**Who needs it and why**

A public hospital laboratory service is tendering for sample-handling arms and rack turners. Each axis needs a compact rotary actuator with its servo drive built in, because there is no cabinet space near the arms. The tender checks every rating and requires repair in the service's own workshop. This is a premium product: precision and service life come before price.

**Volume**

- 800 a year.

**Performance**

- 2 N m continuous at 7 W output, bolted to an aluminium plate 150 x 150 x 6 mm at room temperature.
- 4.8 N m repeated peak.
- 360°/s top speed, endless rotation.
- 20 kg payload, 200 N along the axis, 15 N m of tilt.
- Output angle known at switch-on, without a homing move.

**Fit**

- Arm side: 49 H7 bore and four M3 threads on a 58 mm circle, bolted from behind. Everything ahead of the mounting face passes through the bore.
- Load side: 33.5 mm pilot and six M3 screws on a 25.5 mm circle, 13 mm ahead of the mounting face.
- At most 60 mm long, 55 mm wide and 75 mm high, without mating plugs.
- At most 500 g.

**Supply and control**

- 24 V DC, tolerating 7 to 28 V. At most 22 W at the continuous rating.
- CANopen, two isolated inputs and two general-purpose pins.
- Two cables, one for supply and bus and one for signals. Both unplug by hand and cannot be swapped.
- The arms are balanced, so no holding brake is needed. The machine's stop circuit cuts the supply.

**Environment and service**

- Indoors, wiped down and splashed: IP44.
- Anything that needs regreasing can be reached without a press.

**Design reasoning**

**What the loads ask**

The continuous point is 7 W / 2 N m = 3.5 rad/s, or 33 rpm. Top speed is 60 rpm. A 20 kg payload weighs 196 N, so 15 N m of tilt lets its centre sit 76 mm from the bearing plane. With that plane 12.9 mm behind the output face, the same tilt as a side load at the face is 15,000 / 12.9 = 1,163 N. I size the bearing for this side load together with 200 N axially.

**Torque in 60 mm of length**

A direct drive is the simplest layout. With a rotor of 20 mm radius and 14 kPa of shear stress in the air gap, 4.8 N m needs 4.8 / (14,000 × 2π × 0.020²) = 136 mm of stack, so it is out.

Two planetary stages of 10:1 would fit. With a 40 mm ring the sun is 40 / 9 = 4.4 mm, which leaves no room for a shaft through its middle, and the stages bring backlash.

A strain wave gear does it in one stage. A cup of 200 teeth runs in a ring of 202, on a 20 mm pitch circle, and gives 100:1. The rotor then turns at 6,000 rpm for 60 rpm out. A 50:1 set would need twice the motor torque, so about 6 mm more stack. I buy the matched gear set, with its ring, boss and cam bore machined to order. Its repeated peak rating is 4.8 N m, with nothing to spare.

**The motor behind the gear**

The frameless motor has a 36 mm stator, a 6 mm stack and ten poles. It gives 1.3 A × 0.027 = 0.035 N m continuously and 2.4 A × 0.027 = 0.065 N m at peak. Through 100:1, 2 N m needs a gear efficiency of 57%, and 4.8 N m needs 74%. The second figure is demanding.

At 6,000 rpm the back-EMF is about 0.027 × 628 = 17 V, below the 24 V supply. With 0.54 Ω a phase, copper loss at the continuous rating is about 3 × 1.3² × 0.54 = 2.7 W. The stator is bonded into the aluminium housing, which carries this heat to the arm's plate.

**One bearing for tilt, thrust and side load**

Two ball bearings 8 mm apart would each see 15,000 / 8 = 1,875 N from tilt alone, and would use up the length ahead of the gear. One row of 36 crossed rollers, 3 mm across on a 35 mm circle, takes all directions.

A bought bearing would add two rings inside the 49 mm pilot. I grind the raceways straight into the output flange and the bearing ring, both 100Cr6. The equivalent load is 1,163 + 2 × 15,000 / 35 + 0.44 × 200 = 2,108 N. I estimate the static rating at 6,800 N, about 3.2 times that, still to be tested.

Six M2 screws pull the bearing ring into the housing from behind. The side load acts 19.2 mm ahead of the ring's seat and makes 22.3 N m there, which in the worst direction puts about 430 N on one screw. Axial load adds 33 N. I tighten them to about 800 N.

**Getting torque out of the cup**

Three 2 mm dowels at 4.5 mm radius join cup and flange. Each carries 4,800 / (3 × 4.5) = 356 N, or 113 MPa in shear. The centre screw clamps the joint, and its fitted shank centres the cup.

**Keeping a rigid cam on centre**

A floating coupling in the wave generator would forgive errors but costs length and adds play. I press the cam onto the rotor shaft and hold the seats tight instead. The cam must stay within 0.015 mm of the toothed ring's axis. The nominal plays give 0.005 + 0.0025 + 0.0025 × 1.67 = 0.012 mm. At the loose limits of their bands they give 0.0105 + 0.0048 + 0.0045 × 1.67 = 0.023 mm, a miss even before errors of position.

This decides the machining. The housing's seats for bearing ring and front rotor bearing are bored in one chucking. The ring's raceway, spigot and gear register are ground in one.

Two 8 x 12 x 3.5 ball bearings carry the rotor. The gear's thrust at peak is about 2 × 4.8 / 0.020 × 0.07 × tan 20° = 12 N, and a 20 N wave washer holds the rotor against it.

**Reading both shafts from the rear**

An output sensor at the front would need wires past the gear and its grease. Instead a 3 mm shaft runs from the centre screw through the hollow rotor and carries a magnet to a chip in the middle of the drive board. A ring magnet on the rotor is read by a second chip.

The two magnets are close together, so the ring sits on a steel tube that screens the output chip. I estimate the remaining error at 0.6°. The output angle must identify the motor's turn, so the limit is 360 / 100 / 2 = 1.8°. Calibration removes the rest.

**Sockets on top, boards behind**

Push-pull sockets on the rear face would reach 16 mm inward with their contacts and 4 mm outward. The drive board ends 48 mm behind the output face, so the length would be about 68 mm. A box on top keeps it at 51.5 mm. The two sockets have different keys.

Ten wires drop through a slot in the housing, run back over the stator, pass a flat on the drive board and end in two flat plugs. Three motor leads go back through a grommet to a third plug. No wire flexes, since only the rotor and the output turn.

The six power transistors face the cover through a 2 mm silicone pad squeezed to 1.6 mm.

**Making 800 a year**

Casting dies would be hard to pay back at this volume, and every seat would still need machining. Housing, bearing plate, cover and box are turned or milled from 6061-T6. The bearing pieces are turned, hardened and ground. So is the rotor shaft, in 42CrMo4. Centre screw, sensing shaft, small hubs and spacers are bar-turned. The box floor is laser cut; the gasket and pad are die cut. The two FR4 boards are etched and reflow-soldered. Gear set, motor, rollers, ball bearings, seals, magnets and connectors are bought.

**Assembly and service**

Stator and rotor go into the housing from behind, and the wave generator is pressed on from the front. Flange, rollers, bearing ring, cup and toothed ring are built on the bench as a gearhead, so the mesh can be seen. The gearhead then slides in over the wave generator. Magnets, box, boards and cover follow.

To regrease the gear, remove cover and boards, unscrew the output magnet's hub and the six ring screws, and draw the gearhead out. The sensing shaft slides out of its bearing, so no press is needed.

With the gearhead out, the crossed rollers are regreased too, while the flange is turned by hand. The toothed ring is unscrewed and lifted off first, because its teeth still overlap the free cup's by 0.04 mm. It goes back on in open view, as in assembly. The plug in their loading hole has a groove 1 mm wide and 0.8 mm deep down its side, which takes a grease needle. Without it, their lip seal would have to be pulled and a new one pressed in. A hole through the plug's middle would run into its pin. In the assembled actuator the housing's bore closes the groove.

**Check against the brief**

- Continuous 2 N m: to be tested on the specified plate.
- Peak 4.8 N m: to be tested. The gear is at its rating and must reach 74% efficiency; if the maker's data show less, the motor needs a longer stack.
- 360°/s: met on voltage. At 2 N m and top speed the motor needs 0.035 × 628 = 22 W before losses, so that pairing is for short moves only.
- Endless rotation: met.
- Payload, thrust and tilt: to be tested. The estimated bearing rating is 3.2 times the load.
- Angle at switch-on: to be tested. The estimated error is a third of the limit before calibration.
- 22 W: 0.035 × 350 + 2.7 = 15 W leaves 7 W for iron and electronics; to be tested.
- 7 to 28 V: to be tested. Top speed falls with the voltage.
- CANopen, inputs and pins: provided; to be tested.
- Cables: met, by push-pull sockets with four and six contacts and different keys.
- Arm and load interfaces: met, with a 49 h7 pilot and four holes on 58 mm; 33.5 mm pilot and six M3 on 25.5 mm, 13 mm ahead.
- Size: met, at 51.5 x 50 x 65 mm of 60 x 55 x 75.
- Mass: about 410 g of 500 g estimated, so met; to be weighed.
- IP44: to be tested. Lip seal, O-rings and gasket close the main joints, and sealant the box floor. A seal for the centre screw isn't in the model yet: sealant must go under its head.
- Regreasing without a press: met for the gear and the crossed rollers, once the boards and the gearhead are out.
- Repair in the service's workshop: not shown. A way to change the glued stator and pressed rotor bearings must be worked out.
- Service life: not shown. Gear, bearing and seal lives must be calculated for the buyer's duty cycle.
- 800 a year: suits these processes. Price: not costed.

Three weak spots stay open. The rigid cam can leave its centring allowance, so its seats need closer fits and tighter position zones before release. The cover's wall thins to 0.7 mm beside its O-ring and 0.2 mm at its mouth, where the lead-in must shrink. There is no brake chopper: the windings can burn an estimated 9 W, so an axis that stops large inertias or lowers loads for long needs a shunt regulator on its supply. The buyer must say whether any axis does.

design.py (build123d, millimetres) builds the pieces and their assembly, and ends with product, the parts list, where each made piece names the folder of its shop programs. Its other words: bodies: what moves as one, the first standing still; joins: how the copies of a body hold; joints: a tree, each at 0 in the pose drawn; couples: gears, screws, belts and cables; cables: drawn only; order: each copy with the way it comes from, and how far; show: about six seconds of the product at work; stands: false if it is held, hung or bolted down; mounted: what a wall, door or bench holds; yearly: how many are made in a year; spec: the ratings, loads, sizes and flows of such a product; turn: leaves its place by turning; drives: what moves each axis; tools: tool points with their payload; unit: two parts of one bought reducer or screw; tolerances: datums, sizes and fits that matter, by piece. Part 1 of 2:

FILE: design.py
"""Flat rotary servo actuator, size 8, ratio 100, with the drive inside.

Pieces on the main axis are built with x up, y to the right and z to the rear, from their own front face.
Angles run clockwise from the top, as seen from the output.
"""
from math import cos, radians, sin, sqrt, tan

from build123d import *


# Outside
SQUARE, CORNER_D, LENGTH = 50, 66, 51.5
MOUNT_PCD, MOUNT_D, MOUNT_SINK = 58, 3.4, 4.2
SIDE_W, SIDE_EDGE_R, TOP_W, TOP_EDGE_R, RELIEF_R = 33, 2, 31, 1.6, 5
OUTPUT_ANGLE, SOCKET_ANGLE = 13, -18
LEAD_IN, EDGE = 0.3, 0.2
ROOT_R = 0.5  # inside corners of hardened pieces
CLOSE, SLIP, BOND = 0.02, 0.03, 0.04  # play on the diameter
CENTRING, SNUG = 0.01, 0.005  # mean play or grip of the pilots and seats that keep the rigid cam within 0.015 of the circular spline's axis
GROUND_ZONE, BORED_ZONE, RECHUCKED_ZONE = 0.007, 0.011, 0.013  # zones of position of those seats
PRESS, RING_FIT, SEAL_FIT, LIP_FIT = 0.02, 0.005, 0.15, 0.3  # interference of pins, circlip and plugs, cam and ball bearings, seal cases and lips

# Standard holes
M2, M2_CORE, M2_PITCH, M2_CLEAR, M2_HEAD = 2, 1.6, 0.4, 2.2, 4.2
M25, M25_CORE, M25_PITCH, M25_CLEAR, M25_HEAD = 2.5, 2.05, 0.45, 2.7, 5.6
M3, M3_CORE, M3_PITCH = 3, 2.5, 0.5
DOWEL_D, DOWEL_CORE, DOWEL_CLEAR, DOWEL_L = 2, 1.9, 2.1, 6  # ISO 2338 and ISO 8734
DOWEL_BAND = [-0.004, 0.013]  # the gear's dowels: H7 holes for m6 pins, with what the raceway's hardening may add
DOWEL_ZONE = 0.02  # zone of position of their holes about the gear's pilots, in the gear set's ring and boss as well
FINE_PITCH = 0.5
POINT = tan(radians(31))  # slope of a 118 degree drill point

# Crossed roller bearing
ROLLER_PCD, ROLLER_AT = 35, 12.9
ROLLERS, ROLLER_D, ROLLER_L, ROLLER_EDGE = 36, 3, 2.9, 0.15
RACE_DEPTH = ROLLER_D / sqrt(2)
RACE_GAP, RACE_RELIEF_W, RACE_RELIEF = 0.6, 0.6, 0.15
PLUG_D, PLUG_FROM, PLUG_TO, PLUG_PIN_R, PLUG_PIN_D, PLUG_PIN_L = 4.5, 17.9, 22.3, 21.15, 1.5, 10
PLUG_RELIEF = 0.1  # the rollers pass the plug unloaded
PLUG_GROOVE_W, PLUG_GROOVE_DEPTH = 1, 0.8  # grease way in the plug's side, clear of its pin and closed by the housing's bore

# Output flange
OUTPUT_D, OUTPUT_L, OUTPUT_CHAMFER = 33.5, 15.6, 0.5
OUTPUT_PCD, OUTPUT_THREADS, OUTPUT_THREAD_L, OUTPUT_SINK = 25.5, 6, 5, 3.7
SPANNER_D, SPANNER_L, SPANNER_BORE_D, SPANNER_BORE_L = 4.2, 5, 5.5, 0.7
RECESS_D, RECESS_L = 13, 0.7
SEAL_TRACK_L, LAND_FROM = 7, 8
CUP_ROOM_D, BOSS_AT = 22, 8.1
CUP_DOWELS, CUP_DOWEL_R, CUP_DOWEL_IN, CUP_DOWEL_HOLE = 3, 4.5, 1.7, 2.2

# Centre screw and sensing shaft
HEAD_D, HEAD_L, HEAD_AT, HEAD_PLAY, HEX_AF = 8.5, 4.4, 0.9, 0.1, 6
HEX_L, HEX_DRILL_L = 3, 3.2
SHANK_D = 5.5  # fitted shank, which centres screw and cup in the flange
SCREW_D, SCREW_L, SCREW_NECK_D, SCREW_NECK_FROM, SCREW_NECK_TO = 5, 14.9, 4.3, 9.2, 10.3  # M5 x 0.5
SENSE_D, SENSE_SPIGOT_D, SENSE_SPIGOT_L, SENSE_HOLE_L = 3, 2.5, 6, 6.8
SENSE_CORD, SENSE_GROOVE_D, SENSE_GROOVE_W = 0.6, 2.05, 0.8  # O-ring that turns and seals the sensing bearing's inner ring
SENSE_THREAD_L, SENSE_NECK_D, SENSE_NECK_W = 4.7, 1.85, 1.1  # M2.5 for the magnet's hub

# Bearing ring (the nose) and its lip seal
RING_AT, NOSE_D, NOSE_L, NOSE_CHAMFER, NOSE_BACK_CHAMFER = 3, 48, 4.9, 0.8, 0.5
SEAL_D, SEAL_L, SEAL_FACE_D = 45, 3.5, 36.2
RING_D, RING_L = 45, 16.2
CARRIER_BORE, CARRIER_L, REGISTER_D, REGISTER_L = 21.5, 3.2, 33, 2  # inward flange and collar that carry the circular spline
RING_SCREW_R, RING_SCREW_ANGLES, RING_SCREW_L, RING_SCREW_IN = 20.7, (45, 90, 135, 225, 270, 315), 20, 3
RING_TAP_L, RING_DRILL_L, RING_DOWEL_OUT, RING_DOWEL_ANGLE = 4.3, 5, 2.4, 180

# Housing
HOUSING_AT, PILOT_D, PILOT_L, FLANGE_L, HOUSING_L = 8, 49, 5, 10, 29.5
CORD, GLAND_DEPTH, GLAND_W = 1, 0.75, 1.4  # O-rings
RING_SEAT_L = RING_AT + RING_L - HOUSING_AT
WALL_L, WEB_D, WEB_L, BOSS_OUT_D, BOSS_OUT_L = 4, 9.8, 0.5, 22, 2.1
SHAFT_SEAL_BORE, SHAFT_SEAL_D, SHAFT_SEAL_L = 7, 11, 2
GEAR_ROOM_D, GEAR_GAP, HEAD_POCKET_L = 33.6, 0.2, 2.2  # room for the circular spline and the heads of its screws
COIL_ROOM_D, PLATE_D, RIM_D, RIM_L = 34, 45, 46.5, 2.7  # the rim pilots the bearing plate inside, and the cover and its O-ring outside
WAY_R, WAY_W, WAY_ANGLE, WAY_L = 20.5, 3.6, 20, 5.5  # cable way to the boards, wide enough for the plugs
SLOT_AT, SLOT_L, SLOT_W, SLOT_DEPTH, SLOT_R = 29.8, 9.2, 14, 6, 2  # cable way to the box

# Strain wave gear set, size 8, with a cup 0.7 of its bore long; ring, boss and cam bore are machined to order
RATIO, MODULE, TOOTH_TIP, TOOTH_ROOT = 100, 0.1, 0.07, 0.1
CUP_TEETH, SPLINE_TEETH = 2 * RATIO, 2 * RATIO + 2
SPLINE_D, SPLINE_L, SPLINE_PCD, SPLINE_SCREW_ANGLES, SPLINE_DOWEL_ANGLES = 30, 3.6, 25.5, (45, 90, 135, 225, 270, 315), (0, 180)
SPLINE_SCREW_L, SPLINE_DOWEL_HOLE_D = 6, 2.05  # the register centres the ring, and the dowels only clock it
CUP_BORE, CUP_WALL, CUP_FLOOR, CUP_CORNER, CUP_L, CUP_BAND = 19.5, 0.12, 0.16, 0.7, 14.6, 3.5
BOSS_D, BOSS_L, BOSS_PILOT_L, BOSS_THREAD_L = 12.3, 0.9, 2.5, 7.5
CAM_D, CAM_L, CAM_BORE, CAM_FLATS, CAM_GAP = 14.9, 3.4, 6, 5.2, 0.4
WAVE_RING, WAVE_L, WAVE_BALL_D, WAVE_BALLS = 0.5, 3.2, 1.6, 19

# Frameless motor, 12 slots and 10 poles
STATOR_D, STATOR_BORE, STATOR_L, STATOR_AT, SLOTS = 36, 22.6, 6, 29.6, 12
YOKE, TOOTH_W, SHOE, SLOT_MOUTH = 1.8, 2.8, 0.8, 1.4
BOBBIN_WALL, COIL_FROM, COIL_TO, COIL_T, COIL_ROOM_L = 0.2, 12.4, 15.6, 1.4, 2.1
POLES, MAGNET_D, MAGNET_BORE, POLE_GAP, SLEEVE_BORE = 10, 22, 18, 0.6, 16  # one segment a pole, so that the warm sleeve strains no ring

# Rotor shaft and its bearings
JOURNAL_D, BEARING_D, BEARING_L = 8, 12, 3.5  # MR128ZZ
BEARING_SEAT_D, WASHER_BORE, WASHER_L = BEARING_D + SNUG, 10.2, 0.5
STEADY_D, STEADY_L, STEADY_DEPTH = 6, 2.5, 7.3  # MR63-2RS
SHAFT_AT, SHAFT_L, SHAFT_BORE, SHOULDER_D, SHOULDER_L, COLLAR_D, COLLAR_L = 17.2, 24.6, 3.5, 9.2, 0.3, 17.6, 0.4
CLIP_GROOVE_D, CLIP_GROOVE_W, CLIP_T, CLIP_BACK, CLIP_LUG, CLIP_EYE_D = 5.7, 0.8, 0.7, 1.3, 2.7, 1.2  # DIN 471, 6 mm

# Bearing plate
PLATE_L, PLATE_BOSS_D, PLATE_BOSS_L, PLATE_LIP_D, POST_D, POST_X, POST_Y = 2.7, 15, 1.2, 10.8, 4.6, 7.5, 13.5
POST_BORE_L = 1.9
PLATE_SCREW_R, PLATE_SCREW_ANGLES, PLATE_SCREW_L, PLATE_DOWEL_ANGLE = 20.2, (67.5, 112.5, 247.5, 292.5), 6, 157.5
SCALLOP_D, NOTCH_X, NOTCH_W, NOTCH_R = 5, 16.5, 19, 2.5
WINDOW_X, WINDOW_L, WINDOW_W = -18, 9, 4.6
GROMMET_WALL, GROMMET_LIP = 0.6, 0.4

# Encoder magnets and their hubs
MAGNET_L, SENSOR_GAP, SENSOR_H = 1.5, 0.6, 0.9
TRACK_D, TRACK_BORE, TRACK_GAP, HUB_SLEEVE_L, HUB_FLANGE_L, SCREEN_GAP = 16, 12, 0.5, 1, 0.5, 0.3
HUB_FLANGE_D = 13  # only a stop for the ring magnet: steel across its whole face would short its field
PILL_D, PILL_HUB_D, PILL_HUB_L, PILL_PILOT_L, PILL_HEAD_D, PILL_HEAD_L, PILL_FLATS = 4, 5.2, 8, 1.6, 7, 3.2, 6

# Boards
ENCODER_T, ENCODER_H, ENCODER_W, ENCODER_R, ENCODER_BORE = 0.8, 21, 35, 3, 13
DRIVE_T, DRIVE_D, DRIVE_FLAT, BOARD_GAP, BOARD_HOLE_D = 1, 43.6, 18.6, 3, 3.1
SPACER_D, SPACER_SPIGOT_D, SPACER_SPIGOT_L, SPACER_TOP_L, BOARD_SCREW_L = 4.4, 3, 2.2, 0.8, 10
FET_SIDE, FET_H, FET_ROWS, FET_COLUMNS = 3.3, 0.9, (-11.2, -15.9), (-5.2, 0, 5.2)
PAD_T, PAD_L, PAD_W, PAD_R, PAD_SEAT, PAD_PLAY = 2, 9, 15, 2, 0.4, 0.4
PAD_PLACE = (sum(FET_ROWS) / 2, 0)
JACK_H, JACK_WALL, JACK_FLOOR, PLUG_OUT = 4.5, 0.4, 1, 1.5
MOTOR_JACK = dict(ways=3, pitch=1.5, width=3.5, at=(-15, 0), back=-11.9)  # Molex Pico-SPOX, side entry, open toward the rim
FLAT_JACK_W, FLAT_JACK_FLOOR, FLAT_JACK_KEY = 5, 0.3, 1.2  # sockets on the drive board's rear face, whose plugs are pressed straight in
SUPPLY_JACK = dict(ways=4, pitch=1.7, height=1.8, at=(15.1, 4.7))  # Hirose DF65
SIGNAL_JACK = dict(ways=6, pitch=1.2, height=1.4, at=(15.1, -5))  # Hirose DF57H
STACK_AT, STACK_L, STACK_W = (0, -11), 4.6, 3.8  # Hirose DF12, 10 ways

# Rear cover
COVER_AT = HOUSING_AT + HOUSING_L
COVER_L, COVER_EDGE_R = LENGTH - COVER_AT, 1.5
COVER_FLOOR, COVER_GLAND_D, COVER_PILOT_L = 1.3, RIM_D + 2 * GLAND_DEPTH, RIM_L + LEAD_IN
COVER_SCREW_X, COVER_SCREW_Y, COVER_SCREW_L, COVER_HEAD_L = 13.5, 22, 16, 2.1
COVER_DOWEL = (-22.4, 13)

# Connection box, its black floor, gasket and panel sockets
BOX, BOX_H, BOX_AT, BOX_R, BOX_CHAMFER = 30, 14, 29.5, 0.5, 0.3
BOX_GAP, FLOOR_T, FLOOR_OVER = 1, 0.8, 0.3
BOX_FOOT_D, FLOOR_HOLE_D = 4, 4.2  # three feet hold the floor clear of housing and cover
GASKET_T, GASKET_W, GASKET_SEAT, GASKET_PLAY = 1.5, 2, 0.8, 0.1  # a foam frame round the cable way, at its free thickness
BOX_WALL, BOX_BACK, BOX_ROOF, BOX_POCKET_R, BOX_BOSS_D = 1.5, 2, 1.7, 1.6, 4
BOX_SCREWS, BOX_SCREW_L = ((-11.8, 0), (11.8, 0), (0, -8.5)), 20
PANEL_X, PANEL_Z, PANEL_D, PANEL_FLATS, PANEL_PLAY, PANEL_PITCH = 6.2, 6.3, 9, 8.2, 0.1, 0.6  # push-pull size 0, M9 x 0.6
PANEL_OUT, PANEL_BORE, PANEL_DEPTH, PANEL_FLANGE_D, PANEL_FLANGE_L = 4, 7, 10, 11.6, 1.5  # the plug enters by PANEL_DEPTH
PANEL_BODY_D, PANEL_BODY_IN, PANEL_BARREL_D, PANEL_IN, INSERT_D, INSERT_NOSE_D = 8, 7, 7, 12, 6, 5.2
POWER_KEYS, SIGNAL_KEYS = (1, [0]), (0.7, [-30, 30])  # width and angles of the keyways: neither socket takes the other's plug
PANEL_CORD, PANEL_GLAND_D, PANEL_GLAND_DEPTH = 0.8, 11, 0.6
RING_NUT_D, RING_NUT_TOP_D, RING_NUT_L = 12, 10.2, 2
CONTACT_R, CONTACT_TIP, CONTACT_TAIL, POWER_PIN_D, SIGNAL_PIN_D = 1.8, 2.5, 16, 0.7, 0.5
POWER_WIRE_D, SIGNAL_WIRE_D = 0.8, 0.55  # AWG 26 and AWG 30, ETFE
LEAD_R, LEAD_BEND_R = 16.6, 3 * POWER_WIRE_D  # where the motor leads leave the stator
HARNESS_X = 20.2  # height over the axis at which the wires run back to the drive board

# Stations along the axis, from the output face
SPLINE_AT = RING_AT + RING_L
WALL_AT = SPLINE_AT + SPLINE_L + GEAR_GAP
CAM_AT = WALL_AT - CAM_GAP - CAM_L
WASHER_AT = WALL_AT + SHAFT_SEAL_L + WEB_L
FRONT_BEARING_AT = WASHER_AT + WASHER_L
REAR_BEARING_AT = STATOR_AT + STATOR_L + COLLAR_L + SHOULDER_L
STEADY_AT = SHAFT_AT + SHAFT_L - STEADY_DEPTH
PLATE_AT = STATOR_AT + STATOR_L + COIL_ROOM_L
HUB_AT = REAR_BEARING_AT + BEARING_L
TRACK_AT = HUB_AT + HUB_SLEEVE_L + HUB_FLANGE_L
ENCODER_AT = TRACK_AT + MAGNET_L + TRACK_GAP
DRIVE_AT = ENCODER_AT + ENCODER_T + BOARD_GAP
HUB_L = DRIVE_AT - SCREEN_GAP - HUB_AT
PILL_AT = DRIVE_AT - SENSOR_H - SENSOR_GAP - MAGNET_L
PILL_HUB_AT = PILL_AT + MAGNET_L - PILL_HUB_L
SENSE_AT = HEAD_AT + SCREW_L - SENSE_SPIGOT_L
SENSE_L = PILL_HUB_AT + PILL_PILOT_L + SENSE_THREAD_L - SENSE_AT
SENSE_GROOVE_AT = STEADY_AT + STEADY_L / 2
RING_SCREW_AT = SPLINE_AT - RING_SCREW_IN + RING_SCREW_L
POST_L = ENCODER_AT - PLATE_AT


def polar(r, angles):
    return [(r * cos(radians(a)), r * sin(radians(a))) for a in angles]


def spaced(count, first=0):
    return [first + 360 * k / count for k in range(count)]


def corners(x, y):
    return [(x, y), (-x, y), (-x, -y), (x, -y)]


RING_SCREWS = polar(RING_SCREW_R, RING_SCREW_ANGLES)
SPLINE_SCREWS = polar(SPLINE_PCD / 2, SPLINE_SCREW_ANGLES)
SPLINE_DOWELS = polar(SPLINE_PCD / 2, SPLINE_DOWEL_ANGLES)
CUP_DOWEL_PLACES = polar(CUP_DOWEL_R, spaced(CUP_DOWELS))
PLATE_SCREWS = polar(PLATE_SCREW_R, PLATE_SCREW_ANGLES)
RING_DOWEL, PLATE_DOWEL = polar(PLATE_SCREW_R, (RING_DOWEL_ANGLE, PLATE_DOWEL_ANGLE))
POSTS = corners(POST_X, POST_Y)
COVER_SCREWS = corners(COVER_SCREW_X, COVER_SCREW_Y)
FETS = [(x, y) for y in FET_COLUMNS for x in FET_ROWS]
HOUSING_TAP_L, HOUSING_DOWEL_L = 5, 3.6
BOX_TAP_L = BOX_SCREW_L - BOX_H - BOX_GAP + 2 * M25_PITCH


def section(points):
    """Half section of a turned shape, from (diameter, z) corners."""
    with BuildSketch(Plane.XZ, mode=Mode.PRIVATE) as half:
        Polygon(*[(d / 2, z) for d, z in points], align=None)
    return half.sketch


def drilled(d, depth, core=None, core_depth=None, sink=None):
    """A blind hole that goes down from z = 0: d to depth, then the drill's core and point, with a countersunk mouth."""
    core, core_depth, sink = core or d, core_depth or depth, sink or d + 2 * EDGE
    step = [(d, -depth), (core, -depth)] if core < d else []
    with BuildPart(mode=Mode.PRIVATE) as hole:
        revolve(section([(0, 0), (sink, 0), (d, (d - sink) / 2), *step, (core, -core_depth), (0, -core_depth - core / 2 * POINT)]), Axis.Z)
    return hole.part


def tapped(d, core, pitch, depth, sink=None):
    return drilled(d, depth, core, depth + 2 * pitch, sink)


def reamed(depth):
    return drilled(DOWEL_D + SLIP, depth + 0.2, DOWEL_CORE, depth + 0.8)


def front(z, places):
    """Places of holes that enter from the front."""
    return Locations(*[Location((x, y, z), (180, 0, 0)) for x, y in places])


def rear(z, places):
    return Locations(*[(x, y, z) for x, y in places])


def rims(builder, *places):
    """The round edges about the axis at these (diameter, z)."""
    return builder.edges().filter_by(GeomType.CIRCLE).filter_by(lambda e: any(abs(2 * e.radius - d) + abs(e.arc_center.Z - z) < 0.01 for d, z in places))


def body_outline():
    """The square with its four corner reliefs, which leave room for the mounting bolts."""
    with BuildSketch(mode=Mode.PRIVATE) as outline:
        RectangleRounded(SQUARE, TOP_W, TOP_EDGE_R)
        RectangleRounded(SIDE_W, SQUARE, SIDE_EDGE_R)
        fillet(outline.vertices().sort_by_distance((0, 0, 0))[:4], RELIEF_R)
    return outline.sketch


def raceway(side, z):
    """V groove of the inner (side -1) or outer (side 1) ring, front to rear, with a relief at its root."""
    land, flank = ROLLER_PCD + side * RACE_GAP, RACE_DEPTH - RACE_GAP / 2
    foot, root, half = ROLLER_PCD + side * (2 * RACE_DEPTH - RACE_RELIEF_W), ROLLER_PCD + side * 2 * (RACE_DEPTH + RACE_RELIEF), RACE_RELIEF_W / 2
    return [(land, z - flank), (foot, z - half), (root, z - half), (root, z + half), (foot, z + half), (land, z + flank)]


def flatted(d, flats):
    """A circle with two flats."""
    with BuildSketch(mode=Mode.PRIVATE) as shape:
        Circle(d / 2)
        Rectangle(flats, d + 1, mode=Mode.INTERSECT)
    return shape.sketch


def slot_outline(margin=0):
    """The cable way under the box, grown by a margin."""
    with BuildSketch(mode=Mode.PRIVATE) as outline:
        RectangleRounded(SLOT_W + 2 * margin, SLOT_L + 2 * margin, SLOT_R + margin)
    return outline.sketch


# ---------------------------------------------------------------- made pieces

def make_housing():
    wall, floor = WALL_AT - HOUSING_AT, WALL_AT + WALL_L - HOUSING_AT
    web, boss, seat = wall + SHAFT_SEAL_L, floor + BOSS_OUT_L, PLATE_AT - HOUSING_AT
    gland_d, stack, top = RING_D + 2 * GLAND_DEPTH, STATOR_AT - HOUSING_AT, HOUSING_L + RIM_L
    with BuildPart() as housing:
        # Pilot and square flange
        revolve(section([(0, 0), (PILOT_D - 2 * LEAD_IN, 0), (PILOT_D, LEAD_IN), (PILOT_D, PILOT_L), (CORNER_D - 2 * LEAD_IN, PILOT_L),
                         (CORNER_D, PILOT_L + LEAD_IN), (CORNER_D, PILOT_L + FLANGE_L), (0, PILOT_L + FLANGE_L)]), Axis.Z)
        Box(SQUARE, SQUARE, 2 * HOUSING_L, mode=Mode.INTERSECT)
        extrude(Plane.XY.offset(PILOT_L + FLANGE_L) * body_outline(), HOUSING_L - PILOT_L - FLANGE_L)
        with front(PILOT_L, polar(MOUNT_PCD / 2, spaced(4, 45))):
            CounterSinkHole(MOUNT_D / 2, MOUNT_SINK / 2, FLANGE_L, 90)
        # Rim for the bearing plate and the cover
        revolve(section([(0, HOUSING_L), (RIM_D, HOUSING_L), (RIM_D, top - EDGE), (RIM_D - 2 * EDGE, top), (0, top)]), Axis.Z)
        # Seats of O-ring, bearing ring, shaft seal, rotor bearing, stator and bearing plate
        revolve(section([(0, 0), (gland_d + 2 * EDGE, 0), (gland_d, EDGE), (gland_d, GLAND_W), (RING_D + 2 * EDGE, GLAND_W), (RING_D, GLAND_W + EDGE),
                         (RING_D, RING_SEAT_L), (GEAR_ROOM_D + 2 * LEAD_IN, RING_SEAT_L), (GEAR_ROOM_D, RING_SEAT_L + LEAD_IN), (GEAR_ROOM_D, wall),
                         (SHAFT_SEAL_D + 2 * LEAD_IN, wall), (SHAFT_SEAL_D, wall + LEAD_IN), (SHAFT_SEAL_D, web), (WEB_D, web), (WEB_D, web + WEB_L),
                         (BEARING_SEAT_D, web + WEB_L), (BEARING_SEAT_D, boss - LEAD_IN), (BEARING_SEAT_D + 2 * LEAD_IN, boss), (BOSS_OUT_D, boss), (BOSS_OUT_D, floor),
                         (COIL_ROOM_D, floor), (COIL_ROOM_D, stack), (STATOR_D, stack), (STATOR_D, seat - LEAD_IN), (STATOR_D + 2 * LEAD_IN, seat),
                         (PLATE_D, seat), (PLATE_D, top - EDGE), (PLATE_D + 2 * EDGE, top), (0, top)]), Axis.Z, mode=Mode.SUBTRACT)
        # Screws and dowels
        with front(wall, SPLINE_SCREWS):
            Hole(M2_HEAD / 2, HEAD_POCKET_L)
        with front(RING_SEAT_L, [RING_DOWEL]):
            add(reamed(HOUSING_DOWEL_L), mode=Mode.SUBTRACT)
        with rear(top, RING_SCREWS):
            CounterBoreHole(M2_CLEAR / 2, M2_HEAD / 2, HOUSING_AT + top - RING_SCREW_AT, top - RING_SEAT_L)
        with rear(seat, PLATE_SCREWS):
            add(tapped(M2, M2_CORE, M2_PITCH, HOUSING_TAP_L), mode=Mode.SUBTRACT)
        with rear(HOUSING_L, COVER_SCREWS):
            add(tapped(M2, M2_CORE, M2_PITCH, HOUSING_TAP_L), mode=Mode.SUBTRACT)
        with Locations((*PLATE_DOWEL, seat), (*COVER_DOWEL, HOUSING_L)):
            add(reamed(HOUSING_DOWEL_L), mode=Mode.SUBTRACT)
        with Locations(*[Location((SQUARE / 2, x, BOX_AT + y - HOUSING_AT), (0, 90, 0)) for x, y in BOX_SCREWS]):
            add(tapped(M25, M25_CORE, M25_PITCH, BOX_TAP_L), mode=Mode.SUBTRACT)
        # Cable way: down from the box through the gasket's seat, then back over the stator
        roof = Plane.YZ.offset(SQUARE / 2) * Pos(0, SLOT_AT - HOUSING_AT)
        extrude(roof * slot_outline(GASKET_W + GASKET_PLAY), -GASKET_SEAT, mode=Mode.SUBTRACT)
        extrude(roof * slot_outline(), -SLOT_DEPTH, mode=Mode.SUBTRACT)
        with BuildSketch(Plane.XY.offset(seat)):
            with BuildLine(mode=Mode.PRIVATE) as way:
                CenterArc((0, 0), WAY_R, -WAY_ANGLE, 2 * WAY_ANGLE)
            SlotArc(way.edge(), WAY_W)
        extrude(amount=-WAY_L, mode=Mode.SUBTRACT)
    return housing.part


def make_bearing_ring():
    """Outer ring of the output bearing. It carries the circular spline too, so that the gear is meshed on the bench."""
    race, bore, spigot = ROLLER_AT - RING_AT, ROLLER_PCD + RACE_GAP, RING_D - CENTRING
    register, top, carrier = SPLINE_D + SNUG, RING_L + REGISTER_L, RING_L - CARRIER_L
    with BuildPart() as ring:
        revolve(section([(SEAL_D + 2 * EDGE, 0), (NOSE_D - 2 * NOSE_CHAMFER, 0), (NOSE_D, NOSE_CHAMFER), (NOSE_D, NOSE_L - NOSE_BACK_CHAMFER),
                         (NOSE_D - 2 * NOSE_BACK_CHAMFER, NOSE_L), (spigot, NOSE_L), (spigot, RING_L - LEAD_IN), (spigot - 2 * LEAD_IN, RING_L),
                         (REGISTER_D, RING_L), (REGISTER_D, top), (register + 2 * LEAD_IN, top), (register, top - LEAD_IN), (register, RING_L),
                         (CARRIER_BORE, RING_L), (CARRIER_BORE, carrier), (bore, carrier),
                         *raceway(1, race)[::-1], (bore, SEAL_L), (SEAL_D, SEAL_L), (SEAL_D, EDGE)]), Axis.Z)
        fillet(rims(ring, (SEAL_D, SEAL_L), (spigot, NOSE_L), (bore, carrier), (REGISTER_D, RING_L), (register, RING_L)), ROOT_R)
        with rear(RING_L, RING_SCREWS):
            add(drilled(M2, RING_TAP_L, M2_CORE, RING_DRILL_L), mode=Mode.SUBTRACT)
        with rear(RING_L, SPLINE_SCREWS):
            CounterSinkHole(M2 / 2, M2 / 2 + EDGE, CARRIER_L, 90)
        with rear(RING_L, SPLINE_DOWELS):
            CounterSinkHole(DOWEL_D / 2, DOWEL_D / 2 + EDGE, CARRIER_L, 90)
        with rear(RING_L, [RING_DOWEL]):
            add(drilled(DOWEL_CLEAR, RING_DOWEL_OUT + 0.5), mode=Mode.SUBTRACT)
        # Loading hole for the rollers and the pin that holds its plug
        with Locations(Location((RING_D / 2, 0, race), (0, 90, 0))):
            Hole(PLUG_D / 2, (RING_D - ROLLER_PCD) / 2)
        with rear(RING_L, [(PLUG_PIN_R, 0)]):
            Hole(PLUG_PIN_D / 2, RING_L - SEAL_L)
    return ring.part


def make_loading_plug():
    """Built along x, with z = 0 in the plane of the rollers. Its inner end carries its part of the raceway."""
    length = PLUG_TO - PLUG_FROM
    with BuildPart() as plug:
        with BuildSketch(Plane.YZ):
            Circle((PLUG_D - SLIP) / 2)
        extrude(amount=length)
        chamfer(plug.edges().sort_by(Axis.X)[-1], EDGE)
        depth = RACE_DEPTH + PLUG_RELIEF
        vee = [(ROLLER_PCD, -depth), (ROLLER_PCD + 2 * depth, 0), (ROLLER_PCD, depth)]
        revolve(Pos(-PLUG_FROM, 0, 0) * section(vee), Axis((-PLUG_FROM, 0, 0), (0, 0, 1)), mode=Mode.SUBTRACT)
        with Locations((PLUG_PIN_R - PLUG_FROM, 0, 0)):
            Cylinder(PLUG_PIN_D / 2, PLUG_D, mode=Mode.SUBTRACT)
        # Grease way from the outer end to the root of the raceway
        with Locations((length / 2, (PLUG_D - SLIP) / 2, 0)):
            Box(2 * length, 2 * PLUG_GROOVE_DEPTH, PLUG_GROOVE_W, mode=Mode.SUBTRACT)
    return plug.part


def make_output_flange():
    land, head, seat = ROLLER_PCD - RACE_GAP, HEAD_D + HEAD_PLAY, HEAD_AT + HEAD_L
    with BuildPart() as flange:
        revolve(section([(RECESS_D + 2 * OUTPUT_CHAMFER, 0), (OUTPUT_D - 2 * OUTPUT_CHAMFER, 0), (OUTPUT_D, OUTPUT_CHAMFER), (OUTPUT_D, SEAL_TRACK_L), (land, LAND_FROM),
                         *raceway(-1, ROLLER_AT), (land, OUTPUT_L - LEAD_IN), (land - 2 * LEAD_IN, OUTPUT_L), (CUP_ROOM_D + 2 * LEAD_IN, OUTPUT_L),
                         (CUP_ROOM_D, OUTPUT_L - LEAD_IN), (CUP_ROOM_D, BOSS_AT), (SHANK_D, BOSS_AT), (SHANK_D, seat + EDGE), (SHANK_D + 2 * EDGE, seat),
                         (head, seat), (head, RECESS_L + LEAD_IN), (head + 2 * LEAD_IN, RECESS_L), (RECESS_D, RECESS_L), (RECESS_D, OUTPUT_CHAMFER)]), Axis.Z)
        fillet(rims(flange, (CUP_ROOM_D, BOSS_AT), (head, seat)), ROOT_R)
        with front(0, polar(OUTPUT_PCD / 2, spaced(OUTPUT_THREADS))):
            add(tapped(M3, M3_CORE, M3_PITCH, OUTPUT_THREAD_L, OUTPUT_SINK), mode=Mode.SUBTRACT)
        with front(0, polar(OUTPUT_PCD / 2, spaced(2, 90))):
            add(drilled(SPANNER_D, SPANNER_L), mode=Mode.SUBTRACT)
            CounterSinkHole(SPANNER_BORE_D / 2, SPANNER_BORE_D / 2 + EDGE, SPANNER_BORE_L, 90)
        # Fitted dowels take the torque from the flexspline
        with rear(BOSS_AT, CUP_DOWEL_PLACES):
            CounterSinkHole(DOWEL_D / 2, DOWEL_D / 2 + EDGE, CUP_DOWEL_HOLE, 90)
    return flange.part


def make_centre_screw():
    shank = SHANK_D - CENTRING
    with BuildPart() as screw:
        revolve(section([(0, 0), (HEAD_D - 2 * EDGE, 0), (HEAD_D, EDGE), (HEAD_D, HEAD_L - ROOT_R), (HEAD_D - 2 * ROOT_R, HEAD_L), (shank, HEAD_L),
                         (shank, SCREW_NECK_FROM - EDGE), (shank - 2 * EDGE, SCREW_NECK_FROM), (SCREW_NECK_D, SCREW_NECK_FROM), (SCREW_NECK_D, SCREW_NECK_TO),
                         (SCREW_D, SCREW_NECK_TO), (SCREW_D, SCREW_L - LEAD_IN), (SCREW_D - 2 * LEAD_IN, SCREW_L), (0, SCREW_L)]), Axis.Z)
        with front(0, [(0, 0)]):
            CounterSinkHole(HEX_AF / 2, HEX_AF / 2 + EDGE, HEX_DRILL_L, 90)
        with BuildSketch():
            RegularPolygon(HEX_AF / 2, 6, major_radius=False)
        extrude(amount=HEX_L, mode=Mode.SUBTRACT)
        with rear(SCREW_L, [(0, 0)]):
            CounterSinkHole(SENSE_SPIGOT_D / 2, SENSE_SPIGOT_D / 2 + EDGE / 2, SENSE_HOLE_L, 90)
    return screw.part


def make_sensing_shaft():
    """Pressed into the centre screw. It slides in the sensing bearing, so that the gearhead can be drawn out."""
    spigot, body, shoulder = SENSE_SPIGOT_D + PRESS, SENSE_D - CLOSE, SENSE_L - SENSE_THREAD_L
    groove, neck = SENSE_GROOVE_AT - SENSE_GROOVE_W / 2 - SENSE_AT, shoulder + SENSE_NECK_W
    with BuildPart() as shaft:
        revolve(section([(0, 0), (spigot - 2 * LEAD_IN, 0), (spigot, LEAD_IN), (spigot, SENSE_SPIGOT_L), (body, SENSE_SPIGOT_L),
                         (body, groove), (SENSE_GROOVE_D, groove), (SENSE_GROOVE_D, groove + SENSE_GROOVE_W), (body, groove + SENSE_GROOVE_W),
                         (body, shoulder - EDGE / 2), (body - EDGE, shoulder), (SENSE_NECK_D, shoulder), (SENSE_NECK_D, neck), (M25, neck),
                         (M25, SENSE_L - LEAD_IN), (M25 - 2 * LEAD_IN, SENSE_L), (0, SENSE_L)]), Axis.Z)
    return shaft.part


def make_rotor_shaft():
    cam, first, second = CAM_AT + CAM_L - SHAFT_AT, FRONT_BEARING_AT + BEARING_L - SHAFT_AT, REAR_BEARING_AT - SHAFT_AT
    collar, hub, seat = STATOR_AT + STATOR_L - SHAFT_AT, SLEEVE_BORE - BOND, CAM_BORE + RING_FIT
    pocket, floor = STEADY_D + SLIP, SHAFT_L - STEADY_DEPTH
    clip, track, journal = CAM_AT - SHAFT_AT, WASHER_AT - SHAFT_AT, JOURNAL_D + RING_FIT
    with BuildPart() as shaft:
        revolve(section([(SHAFT_BORE, 0), (seat - 2 * LEAD_IN, 0), (seat, LEAD_IN), (seat, clip - CLIP_GROOVE_W), (CLIP_GROOVE_D, clip - CLIP_GROOVE_W),
                         (CLIP_GROOVE_D, clip), (seat, clip), (seat, cam), (SHAFT_SEAL_BORE - 2 * EDGE, cam), (SHAFT_SEAL_BORE, cam + LEAD_IN),
                         (SHAFT_SEAL_BORE, track), (journal, track + WASHER_L),
                         (journal, first), (SHOULDER_D, first), (SHOULDER_D, first + SHOULDER_L), (hub - 2 * LEAD_IN, first + SHOULDER_L),
                         (hub, first + SHOULDER_L + LEAD_IN), (hub, collar), (COLLAR_D, collar), (COLLAR_D, collar + COLLAR_L), (SHOULDER_D, collar + COLLAR_L),
                         (SHOULDER_D, second), (journal, second), (journal, SHAFT_L - LEAD_IN), (journal - 2 * LEAD_IN, SHAFT_L),
                         (pocket + 2 * EDGE, SHAFT_L), (pocket, SHAFT_L - EDGE), (pocket, floor), (STEADY_D - 1, floor), (STEADY_D - 1, floor - LEAD_IN),
                         (SHAFT_BORE, floor - LEAD_IN)]), Axis.Z)
        # Two flats drive the cam
        with BuildSketch():
            Circle(JOURNAL_D)
            Rectangle(CAM_FLATS - CLOSE, 2 * JOURNAL_D, mode=Mode.SUBTRACT)
        extrude(amount=cam, mode=Mode.SUBTRACT)
    return shaft.part


def make_bearing_plate():
    rim, lip, seat = PLATE_D + CENTRING, HUB_AT - PLATE_AT, BEARING_D - RING_FIT
    with BuildPart() as plate:
        revolve(section([(seat + 2 * LEAD_IN, -PLATE_BOSS_L), (PLATE_BOSS_D, -PLATE_BOSS_L), (PLATE_BOSS_D, 0), (rim - 2 * LEAD_IN, 0), (rim, LEAD_IN),
                         (rim, PLATE_L - LEAD_IN), (rim - 2 * LEAD_IN, PLATE_L), (PLATE_LIP_D, PLATE_L), (PLATE_LIP_D, lip),
                         (seat, lip), (seat, LEAD_IN - PLATE_BOSS_L)]), Axis.Z)
        with BuildSketch(Plane.XY.offset(PLATE_L)):
            with Locations(*POSTS):
                Circle(POST_D / 2)
        extrude(amount=POST_L - PLATE_L)
        # Room for the heads of the ring's screws, the harness and the motor leads
        with BuildSketch():
            with Locations(*[Rot(0, 0, a) * Pos(RING_SCREW_R + SCALLOP_D / 2, 0) for a in RING_SCREW_ANGLES]):
                SlotCenterToCenter(SCALLOP_D, SCALLOP_D)
            with Locations((NOTCH_X + NOTCH_W / 2, 0)):
                RectangleRounded(NOTCH_W, NOTCH_W, NOTCH_R)
            with Locations((WINDOW_X, 0)):
                SlotOverall(WINDOW_L, WINDOW_W, rotation=90)
        extrude(amount=PLATE_L, mode=Mode.SUBTRACT)
        # The posts take the board screws, and the spacers' spigots, which centre both boards
        with rear(POST_L, POSTS):
            Hole(M2 / 2, POST_L)
            CounterSinkHole((SPACER_SPIGOT_D + SLIP) / 2, SPACER_SPIGOT_D / 2 + EDGE, POST_BORE_L, 90)
        with rear(PLATE_L, PLATE_SCREWS):
            Hole(M2_CLEAR / 2)
        with rear(PLATE_L, [PLATE_DOWEL]):
            Hole(DOWEL_CLEAR / 2)
    return plate.part


def make_motor_magnet_hub():
    """A tube of soft steel. It reaches back over the output's magnet and sensor, and keeps the fields of the two encoders apart."""
    seat, back, bore = TRACK_BORE - BOND, HUB_SLEEVE_L + HUB_FLANGE_L, JOURNAL_D + BOND
    with BuildPart() as hub:
        revolve(section([(bore + 2 * EDGE, 0), (SHOULDER_D + EDGE, 0), (SHOULDER_D + EDGE, HUB_SLEEVE_L), (HUB_FLANGE_D, HUB_SLEEVE_L), (HUB_FLANGE_D, back), (seat, back),
                         (seat, HUB_L - LEAD_IN), (seat - 2 * LEAD_IN, HUB_L), (bore, HUB_L), (bore, EDGE)]), Axis.Z)
    return hub.part


def make_output_magnet_hub():
    """Piloted and screwed on the sensing shaft, with two flats for a tubular key."""
    pocket, floor, head = PILL_D + BOND, PILL_HUB_L - MAGNET_L, PILL_HUB_L - PILL_HEAD_L
    with BuildPart() as hub:
        revolve(section([(SENSE_D + 2 * EDGE, 0), (PILL_HUB_D - 2 * LEAD_IN, 0), (PILL_HUB_D, LEAD_IN), (PILL_HUB_D, head), (PILL_HEAD_D, head), (PILL_HEAD_D, PILL_HUB_L),
                         (pocket + 2 * EDGE, PILL_HUB_L), (pocket, PILL_HUB_L - EDGE), (pocket, floor), (M25, floor), (M25, PILL_PILOT_L),
                         (SENSE_D, PILL_PILOT_L), (SENSE_D, EDGE)]), Axis.Z)
        with BuildSketch(Plane.XY.offset(head)):
            Circle(PILL_HEAD_D)
            Rectangle(PILL_FLATS, 2 * PILL_HEAD_D, mode=Mode.SUBTRACT)
        extrude(amount=PILL_HEAD_L, mode=Mode.SUBTRACT)
    return hub.part


def make_board_spacer():
    """Its long spigot passes the encoder board and enters a post; the short one enters the drive board."""
    top, tip = BOARD_GAP + SPACER_TOP_L, SPACER_SPIGOT_D - 2 * EDGE
    with BuildPart() as spacer:
        revolve(section([(M2_CLEAR, -SPACER_SPIGOT_L), (tip, -SPACER_SPIGOT_L), (SPACER_SPIGOT_D, EDGE - SPACER_SPIGOT_L), (SPACER_SPIGOT_D, 0), (SPACER_D, 0),
                         (SPACER_D, BOARD_GAP), (SPACER_SPIGOT_D, BOARD_GAP), (SPACER_SPIGOT_D, top - EDGE), (tip, top), (M2_CLEAR, top)]), Axis.Z)
    return spacer.part


def make_rear_cover():
    room, pilot = COVER_L - COVER_FLOOR, RIM_D + BOND
    with BuildPart() as cover:
        extrude(body_outline(), COVER_L)
        fillet(cover.edges().group_by(Axis.Z)[-1], COVER_EDGE_R)
        chamfer(cover.edges().group_by(Axis.Z)[0], EDGE)
        # Gland for the O-ring on the housing's rim, pilot, and room for the boards
        revolve(section([(0, 0), (COVER_GLAND_D + 2 * LEAD_IN, 0), (COVER_GLAND_D, LEAD_IN), (COVER_GLAND_D, GLAND_W), (pilot + 2 * EDGE, GLAND_W), (pilot, GLAND_W + EDGE),
                         (pilot, COVER_PILOT_L), (PLATE_D, COVER_PILOT_L), (PLATE_D, room), (0, room)]), Axis.Z, mode=Mode.SUBTRACT)
        with BuildSketch(Plane.XY.offset(room)):
            with Locations(PAD_PLACE):
                RectangleRounded(PAD_L + PAD_PLAY, PAD_W + PAD_PLAY, PAD_R + PAD_PLAY / 2)
        extrude(amount=PAD_SEAT, mode=Mode.SUBTRACT)
        with rear(COVER_L, COVER_SCREWS):
            CounterBoreHole(M2_CLEAR / 2, M2_HEAD / 2, COVER_HEAD_L)
        with front(0, [COVER_DOWEL]):
            add(drilled(DOWEL_CLEAR, DOWEL_L - HOUSING_DOWEL_L + 0.5), mode=Mode.SUBTRACT)
    return cover.part


def box_pocket():
    """The room in the connection box, round the three screw bosses."""
    with BuildSketch(mode=Mode.PRIVATE) as pocket:
        with Locations((0, (BOX_WALL - BOX_BACK) / 2)):
            Rectangle(BOX - 2 * BOX_WALL, BOX - BOX_WALL - BOX_BACK)
        for x, y in BOX_SCREWS:
            SlotCenterPoint((2 * x, 2 * y), (x, y), BOX_BOSS_D, mode=Mode.SUBTRACT)
        fillet(pocket.vertices().filter_by(lambda v: max(abs(v.X), abs(v.Y)) > BOX / 2 - BOX_BACK - 0.1), BOX_POCKET_R)
    return pocket.sketch


def make_connection_box():
    """Its rim lies at z = 0, and the sockets are in its +y wall."""
    with BuildPart() as box:
        with BuildSketch():
            RectangleRounded(BOX, BOX, BOX_R)
        extrude(amount=BOX_H)
        chamfer(box.edges().group_by(Axis.Z)[-1], BOX_CHAMFER)
        extrude(box_pocket(), BOX_H - BOX_ROOF, mode=Mode.SUBTRACT)
        # Feet reach through the floor and stand on the housing
        with BuildSketch():
            with Locations(*BOX_SCREWS):
                Circle(BOX_FOOT_D / 2)
        extrude(amount=-BOX_GAP)
        with rear(BOX_H, BOX_SCREWS):
            CounterSinkHole(M25_CLEAR / 2, M25_HEAD / 2, BOX_H + BOX_GAP, 90)
        with BuildSketch(Plane.XZ.offset(-BOX / 2)):
            with Locations((-PANEL_X, PANEL_Z), (PANEL_X, PANEL_Z)):
                add(flatted(PANEL_D + PANEL_PLAY, PANEL_FLATS + PANEL_PLAY))
        extrude(amount=BOX_BACK, mode=Mode.SUBTRACT)
    return box.part


def make_box_floor():
    """Closes the box where it overhangs the cover, and presses the gasket."""
    with BuildPart() as floor:
        with BuildSketch():
            RectangleRounded(BOX + 2 * FLOOR_OVER, BOX + 2 * FLOOR_OVER, BOX_R)
            with Locations((0, SLOT_AT - BOX_AT)):
                add(slot_outline(), mode=Mode.SUBTRACT)
            with Locations(*BOX_SCREWS):
                Circle(FLOOR_HOLE_D / 2, mode=Mode.SUBTRACT)
        extrude(amount=FLOOR_T)
    return floor.part


def make_box_gasket():
    with BuildPart() as gasket:
        with BuildSketch():
            add(slot_outline(GASKET_W))
            add(slot_outline(), mode=Mode.SUBTRACT)
        extrude(amount=GASKET_T)
    return gasket.part


def make_thermal_pad():
    with BuildPart() as pad:
        with BuildSketch():
            RectangleRounded(PAD_L, PAD_W, PAD_R)
        extrude(amount=PAD_T)
    return pad.part


def make_encoder_board():
    with BuildPart() as board:
        with BuildSketch():
            RectangleRounded(ENCODER_H, ENCODER_W, ENCODER_R)
            Circle(ENCODER_BORE / 2, mode=Mode.SUBTRACT)
            with Locations(*POSTS):
                Circle(BOARD_HOLE_D / 2, mode=Mode.SUBTRACT)
        extrude(amount=ENCODER_T)
    return board.part


def make_drive_board():
    with BuildPart() as board:
        with BuildSketch():
            Circle(DRIVE_D / 2)
            with Locations((DRIVE_FLAT + DRIVE_D / 2, 0)):
                Rectangle(DRIVE_D, DRIVE_D, mode=Mode.SUBTRACT)  # the harness passes here
            with Locations(*POSTS):
                Circle(BOARD_HOLE_D / 2, mode=Mode.SUBTRACT)
        extrude(amount=DRIVE_T)
    return board.part


# ---------------------------------------------------------------- bought pieces

def oval(d):
    """Half axes of a circle of the gear set, as the cam bends it."""
    return d / 2 + MODULE, d / 2 - MODULE


def tooth_corners(count, tip, root, bend=0):
    """Outline of a ring of teeth, with a tooth at the top if tip lies outside root and a gap there if it lies inside."""
    outer, inner, step = max(tip, root), min(tip, root), 360 / count
    marks = [(r, (k + part) * step) for k in range(count) for r, part in ((inner, -0.33), (outer, -0.16), (outer, 0.16), (inner, 0.33))]
    return [polar(r + bend * cos(radians(2 * a)), [a])[0] for r, a in marks]


def make_circular_spline():
    pitch = MODULE * SPLINE_TEETH / 2
    with BuildPart() as spline:
        Cylinder(SPLINE_D / 2, SPLINE_L, align=(Align.CENTER, Align.CENTER, Align.MIN))
        chamfer(spline.edges().filter_by(GeomType.CIRCLE), ROOT_R)
        with rear(SPLINE_L, SPLINE_SCREWS):
            Hole(M2_CLEAR / 2)
        with rear(SPLINE_L, SPLINE_DOWELS):
            Hole(SPLINE_DOWEL_HOLE_D / 2)
        with BuildSketch():
            Polygon(*tooth_corners(SPLINE_TEETH, pitch - TOOTH_TIP, pitch + TOOTH_ROOT), align=None)
        extrude(amount=SPLINE_L, mode=Mode.SUBTRACT)
        # The tooth ends are chamfered, to lead the cup in
        mouth = 2 * pitch + LEAD_IN
        revolve(section([(0, 0), (mouth, 0), (mouth - 2 * LEAD_IN, LEAD_IN), (0, LEAD_IN)]), Axis.Z, mode=Mode.SUBTRACT)
    return spline.part


def make_flexspline():
    """The cup, with its long axis upright. Its boss is dowelled to the output flange, which stands turned by OUTPUT_ANGLE."""
    pitch, outside, floor = MODULE * CUP_TEETH / 2, CUP_BORE + 2 * CUP_WALL, BOSS_L - CUP_FLOOR
    with BuildPart() as cup:
        with BuildSketch(Plane.XZ) as half:
            Polygon((BOSS_D / 2, floor), (outside / 2, floor), (outside / 2, BOSS_L + 1), (CUP_BORE / 2, BOSS_L + 1), (CUP_BORE / 2, BOSS_L), (BOSS_D / 2, BOSS_L), align=None)
            fillet(half.vertices().filter_by(lambda v: v.X > BOSS_D / 2 + 1 and v.Y < BOSS_L + 0.5), CUP_CORNER)
        revolve(axis=Axis.Z)
        for outer, mode in ((outside, Mode.ADD), (CUP_BORE, Mode.SUBTRACT)):
            with BuildSketch(Plane.XY.offset(BOSS_L + 1)):
                Circle(outer / 2)
            with BuildSketch(Plane.XY.offset(CUP_L - CUP_BAND)):
                Ellipse(*oval(outer))
            loft(mode=mode)
        with BuildSketch(Plane.XY.offset(CUP_L - CUP_BAND)):
            Polygon(*tooth_corners(CUP_TEETH, pitch + TOOTH_TIP, pitch - TOOTH_ROOT, MODULE), align=None)
            Ellipse(*oval(CUP_BORE), mode=Mode.SUBTRACT)
        extrude(amount=CUP_BAND)
        revolve(section([(SHANK_D + 2 * EDGE, 0), (BOSS_D, 0), (BOSS_D, BOSS_THREAD_L), (SCREW_D, BOSS_THREAD_L), (SCREW_D, BOSS_PILOT_L),
                         (SHANK_D, BOSS_PILOT_L), (SHANK_D, EDGE)]), Axis.Z)
        with rear(BOSS_THREAD_L, polar(CUP_DOWEL_R, spaced(CUP_DOWELS, OUTPUT_ANGLE))):
            Hole(DOWEL_D / 2, BOSS_THREAD_L)
    return cup.part


def make_wave_cam():
    with BuildPart() as cam:
        with BuildSketch():
            Ellipse(*oval(CAM_D))
            add(flatted(CAM_BORE, CAM_FLATS), mode=Mode.SUBTRACT)
        extrude(amount=CAM_L)
    return cam.part

def make_wave_ring(land, back):
    """A ring of the flexible ball bearing: its raceway lies in the diameter land, and it sits on the diameter back, whose chamfers lead it in."""
    with BuildPart() as ring:
        with BuildSketch(Plane.XZ) as half:
            with Locations(((land + back) / 4, 0)):
                Rectangle(abs(land - back) / 2, WAVE_L)
            chamfer(half.vertices().filter_by(lambda v: abs(2 * v.X - back) < 0.01), LEAD_IN)
            with Locations(((CAM_D + CUP_BORE) / 4, 0)):
                Circle(WAVE_BALL_D / 2 + 0.01, mode=Mode.SUBTRACT)
        revolve(axis=Axis.Z)
        scale(by=(*(2 * r / back for r in oval(back)), 1), about=(0, 0, 0))
    return ring.part


def wave_ball_places():
    a, b = oval((CAM_D + CUP_BORE) / 2)
    return [(a * x, b * y) for x, y in polar(1, spaced(WAVE_BALLS))]


def make_wave_cage():
    middle = (CAM_D + CUP_BORE) / 2
    with BuildPart() as cage:
        with BuildSketch(Plane.XY.offset(-0.2)):
            Ellipse(*oval(middle + 0.7))
            Ellipse(*oval(middle - 0.7), mode=Mode.SUBTRACT)
        extrude(amount=WAVE_L / 2)
        with Locations(*wave_ball_places()):
            Sphere(WAVE_BALL_D / 2 + 0.02, rotation=(0, 0, 0), mode=Mode.SUBTRACT)
    return cage.part


def make_ball(d):
    with BuildPart() as ball:
        Sphere(d / 2)
    return ball.part


def make_roller():
    with BuildPart() as roller:
        Cylinder(ROLLER_D / 2, ROLLER_L)
        chamfer(roller.edges().filter_by(GeomType.CIRCLE), ROLLER_EDGE)
    return roller.part


def make_stator_stack():
    with BuildPart() as stack:
        with BuildSketch():
            Circle(STATOR_BORE / 2 + SHOE)
            with PolarLocations(STATOR_BORE / 2, SLOTS, 180 / SLOTS):
                Rectangle(4 * SHOE, SLOT_MOUTH, mode=Mode.SUBTRACT)
            with PolarLocations((STATOR_D + STATOR_BORE) / 4, SLOTS):
                Rectangle((STATOR_D - STATOR_BORE) / 2 - SHOE, TOOTH_W)
            Circle(STATOR_BORE / 2, mode=Mode.SUBTRACT)
        extrude(amount=STATOR_L)
        yoke, outside = STATOR_D - 2 * YOKE, STATOR_D - BOND
        revolve(section([(yoke, 0), (outside - 2 * EDGE, 0), (outside, EDGE), (outside, STATOR_L), (yoke, STATOR_L)]), Axis.Z)
    return stack.part


def make_rotor_magnet():
    """One pole."""
    with BuildPart() as magnet:
        with BuildSketch():
            Circle(MAGNET_D / 2)
            Circle(MAGNET_BORE / 2, mode=Mode.SUBTRACT)
            Polygon(*[(x + POLE_GAP / 2 / sin(radians(180 / POLES)), y) for x, y in ((0, 0), *polar(MAGNET_D, (-180 / POLES, 180 / POLES)))], align=None, mode=Mode.INTERSECT)
        extrude(amount=STATOR_L)
    return magnet.part


def make_bobbin():
    """Insulator round one tooth, built along the tooth from the coil's inner end."""
    wall, length = 2 * BOBBIN_WALL, COIL_TO - COIL_FROM
    with BuildPart() as bobbin:
        with BuildSketch(Plane.XY.offset(-BOBBIN_WALL), Plane.XY.offset(length)):
            RectangleRounded(STATOR_L + wall + 2 * COIL_T, TOOTH_W + wall + 2 * COIL_T, COIL_T)
        extrude(amount=BOBBIN_WALL)
        with BuildSketch():
            Rectangle(STATOR_L + wall, TOOTH_W + wall)
        extrude(amount=length)
        Box(STATOR_L, TOOTH_W, 3 * length, mode=Mode.SUBTRACT)
    return bobbin.part


def make_coil():
    wall = 2 * BOBBIN_WALL
    with BuildPart() as coil:
        with BuildSketch():
            RectangleRounded(STATOR_L + wall + 2 * COIL_T, TOOTH_W + wall + 2 * COIL_T, COIL_T)
            Rectangle(STATOR_L + wall, TOOTH_W + wall, mode=Mode.SUBTRACT)
        extrude(amount=COIL_TO - COIL_FROM)
    return coil.part


def make_sleeve(bore, outside, length, edge=0.1):
    """Rings, ring magnets and pins, standing on z = 0."""
    with BuildPart() as sleeve:
        with BuildSketch():
            Circle(outside / 2)
            if bore:
                Circle(bore / 2, mode=Mode.SUBTRACT)
        extrude(amount=length)
        if edge:
            chamfer(sleeve.edges().filter_by(GeomType.CIRCLE), edge)
    return sleeve.part


def make_inner_ring(bore, outside, length):
    return make_sleeve(bore, bore + 0.32 * (outside - bore), length)


def make_outer_ring(bore, outside, length):
    # Balls and shields, which stand back from the faces, are one solid with the outer ring
    shield, land = bore + 0.32 * (outside - bore) + 0.06, outside - 0.32 * (outside - bore)
    with BuildPart() as ring:
        revolve(section([(land, 0), (outside - 0.2, 0), (outside, 0.1), (outside, length - 0.1), (outside - 0.2, length), (land, length),
                         (land, length - EDGE), (shield, length - EDGE), (shield, EDGE), (land, EDGE)]), Axis.Z)
    return ring.part


def make_lip_seal(shaft, outside, length, face):
    """Rotary shaft seal: the closed face at z = 0, the lip and its open side behind. Case and lip have their free sizes."""
    wall, shaft, outside = length / 5, shaft - LIP_FIT, outside + SEAL_FIT
    with BuildPart() as seal:
        revolve(section([(face, 0), (outside - EDGE, 0), (outside, EDGE / 2), (outside, length - LEAD_IN), (outside - 2 * LEAD_IN, length), (outside - 2 * wall, length),
                         (outside - 2 * wall, wall), (face + wall, wall), (shaft + 2 * wall, 3 * wall), (shaft + 2 * wall, 4.5 * wall), (shaft + wall / 2, 4.5 * wall),
                         (shaft, 3.8 * wall), (shaft, 3.2 * wall), (face - wall, wall)]), Axis.Z)
    return seal.part


def make_o_ring(bore, cord=CORD):
    with BuildPart() as ring:
        Torus((bore + cord) / 2, cord / 2)
    return ring.part


def make_grommet():
    """Lines the bearing plate's window, with a lip on its rear face."""
    with BuildPart() as grommet:
        with BuildSketch():
            SlotOverall(WINDOW_L + SEAL_FIT, WINDOW_W + SEAL_FIT, rotation=90)
        extrude(amount=PLATE_L)
        with BuildSketch(Plane.XY.offset(PLATE_L)):
            SlotOverall(WINDOW_L + 2 * GROMMET_LIP, WINDOW_W + 2 * GROMMET_LIP, rotation=90)
        extrude(amount=GROMMET_LIP)
        with BuildSketch():
            SlotOverall(WINDOW_L - 2 * GROMMET_WALL, WINDOW_W - 2 * GROMMET_WALL, rotation=90)
        extrude(amount=2 * PLATE_L, both=True, mode=Mode.SUBTRACT)
    return grommet.part


def make_cap_screw(length):
    """ISO 4762 M2"""
    with BuildPart() as screw:
        revolve(section([(0, -length), (1.5, -length), (M2, 0.25 - length), (M2, 0), (3.8, 0), (3.8, 1.8), (3.4, 2), (0, 2)]), Axis.Z)
        with BuildSketch(Plane.XY.offset(2)):
            RegularPolygon(0.75, 6, major_radius=False)
        extrude(amount=-1.1, mode=Mode.SUBTRACT)
    return screw.part


def make_pan_screw(length):
    """ISO 7045 M2"""
    with BuildPart() as screw:
        revolve(section([(0, -length), (1.5, -length), (M2, 0.25 - length), (M2, 0), (4, 0), (4, 0.7), (2.4, 1.6), (0, 1.6)]), Axis.Z)
        with BuildSketch(Plane.XY.offset(1.6)):
            Rectangle(2, 0.5)
            Rectangle(0.5, 2)
        extrude(amount=-0.9, mode=Mode.SUBTRACT)
    return screw.part


def make_countersunk_screw(length):
    """ISO 10642 M2.5"""
    with BuildPart() as screw:
        revolve(section([(0, -length), (2, -length), (M25, 0.25 - length), (M25, (M25 - M25_HEAD) / 2), (M25_HEAD, 0), (0, 0)]), Axis.Z)
        with BuildSketch():
            RegularPolygon(0.75, 6, major_radius=False)
        extrude(amount=-1.1, mode=Mode.SUBTRACT)
    return screw.part


def make_circlip():
    """DIN 471, as it grips its groove."""
    r = (CLIP_GROOVE_D - PRESS) / 2
    with BuildPart() as clip:
        with BuildSketch():
            with Locations((-CLIP_BACK / 4, 0)):
                Circle(r + 0.75 * CLIP_BACK)
            with Locations((r + CLIP_LUG / 4, 0)):
                RectangleRounded(1.5 * CLIP_LUG, 4 * CLIP_EYE_D, CLIP_EYE_D / 2)
            Circle(r, mode=Mode.SUBTRACT)
            with Locations((r + CLIP_LUG / 2, 0)):
                Rectangle(2 * CLIP_LUG, CLIP_EYE_D / 2, mode=Mode.SUBTRACT)
                with Locations((0, -1.1 * CLIP_EYE_D), (0, 1.1 * CLIP_EYE_D)):
                    Circle(CLIP_EYE_D / 2, mode=Mode.SUBTRACT)
        extrude(amount=CLIP_T)
    return clip.part


def make_dowel():
    """ISO 2338 and ISO 8734"""
    return make_sleeve(0, DOWEL_D, DOWEL_L, EDGE)


def make_panel_shell(key_w, key_angles):
    """Shell of a push-pull socket: z = 0 is the outside of the wall, and the flange bears on its inside, round an O-ring."""
    with BuildPart() as shell:
        extrude(Plane.XY.offset(-BOX_BACK) * flatted(PANEL_D, PANEL_FLATS), BOX_BACK + PANEL_OUT)
        gland, back = -BOX_BACK - PANEL_GLAND_DEPTH, -BOX_BACK - PANEL_FLANGE_L
        revolve(section([(0, -BOX_BACK), (PANEL_D, -BOX_BACK), (PANEL_D, gland), (PANEL_GLAND_D, gland), (PANEL_GLAND_D, -BOX_BACK), (PANEL_FLANGE_D - EDGE, -BOX_BACK),
                         (PANEL_FLANGE_D, -BOX_BACK - EDGE / 2), (PANEL_FLANGE_D, back), (0, back)]), Axis.Z)
        revolve(section([(0, back), (PANEL_BODY_D, back), (PANEL_BODY_D, -PANEL_BODY_IN), (PANEL_BARREL_D, -PANEL_BODY_IN), (PANEL_BARREL_D, -PANEL_IN), (0, -PANEL_IN)]), Axis.Z)
        with Locations((0, 0, PANEL_OUT)):
            CounterSinkHole(PANEL_BORE / 2, PANEL_BORE / 2 + EDGE, PANEL_DEPTH, 90)
            Hole(INSERT_D / 2)
            with Locations(*[Rot(0, 0, a) * Pos(0, -PANEL_BORE / 2) for a in key_angles]):
                Box(key_w, 1, 2 * PANEL_OUT, mode=Mode.SUBTRACT)
    return shell.part


def contact_places(count):
    return polar(CONTACT_R, spaced(count, 180 / count - 20))


def make_panel_insert(count, pin_d):
    with BuildPart() as insert:
        floor = PANEL_OUT - PANEL_DEPTH
        revolve(section([(0, -PANEL_IN), (INSERT_D, -PANEL_IN), (INSERT_D, floor), (INSERT_NOSE_D, floor), (INSERT_NOSE_D, -1), (0, -1)]), Axis.Z)
        with rear(0, contact_places(count)):
            Hole(pin_d / 2, PANEL_IN)
    return insert.part
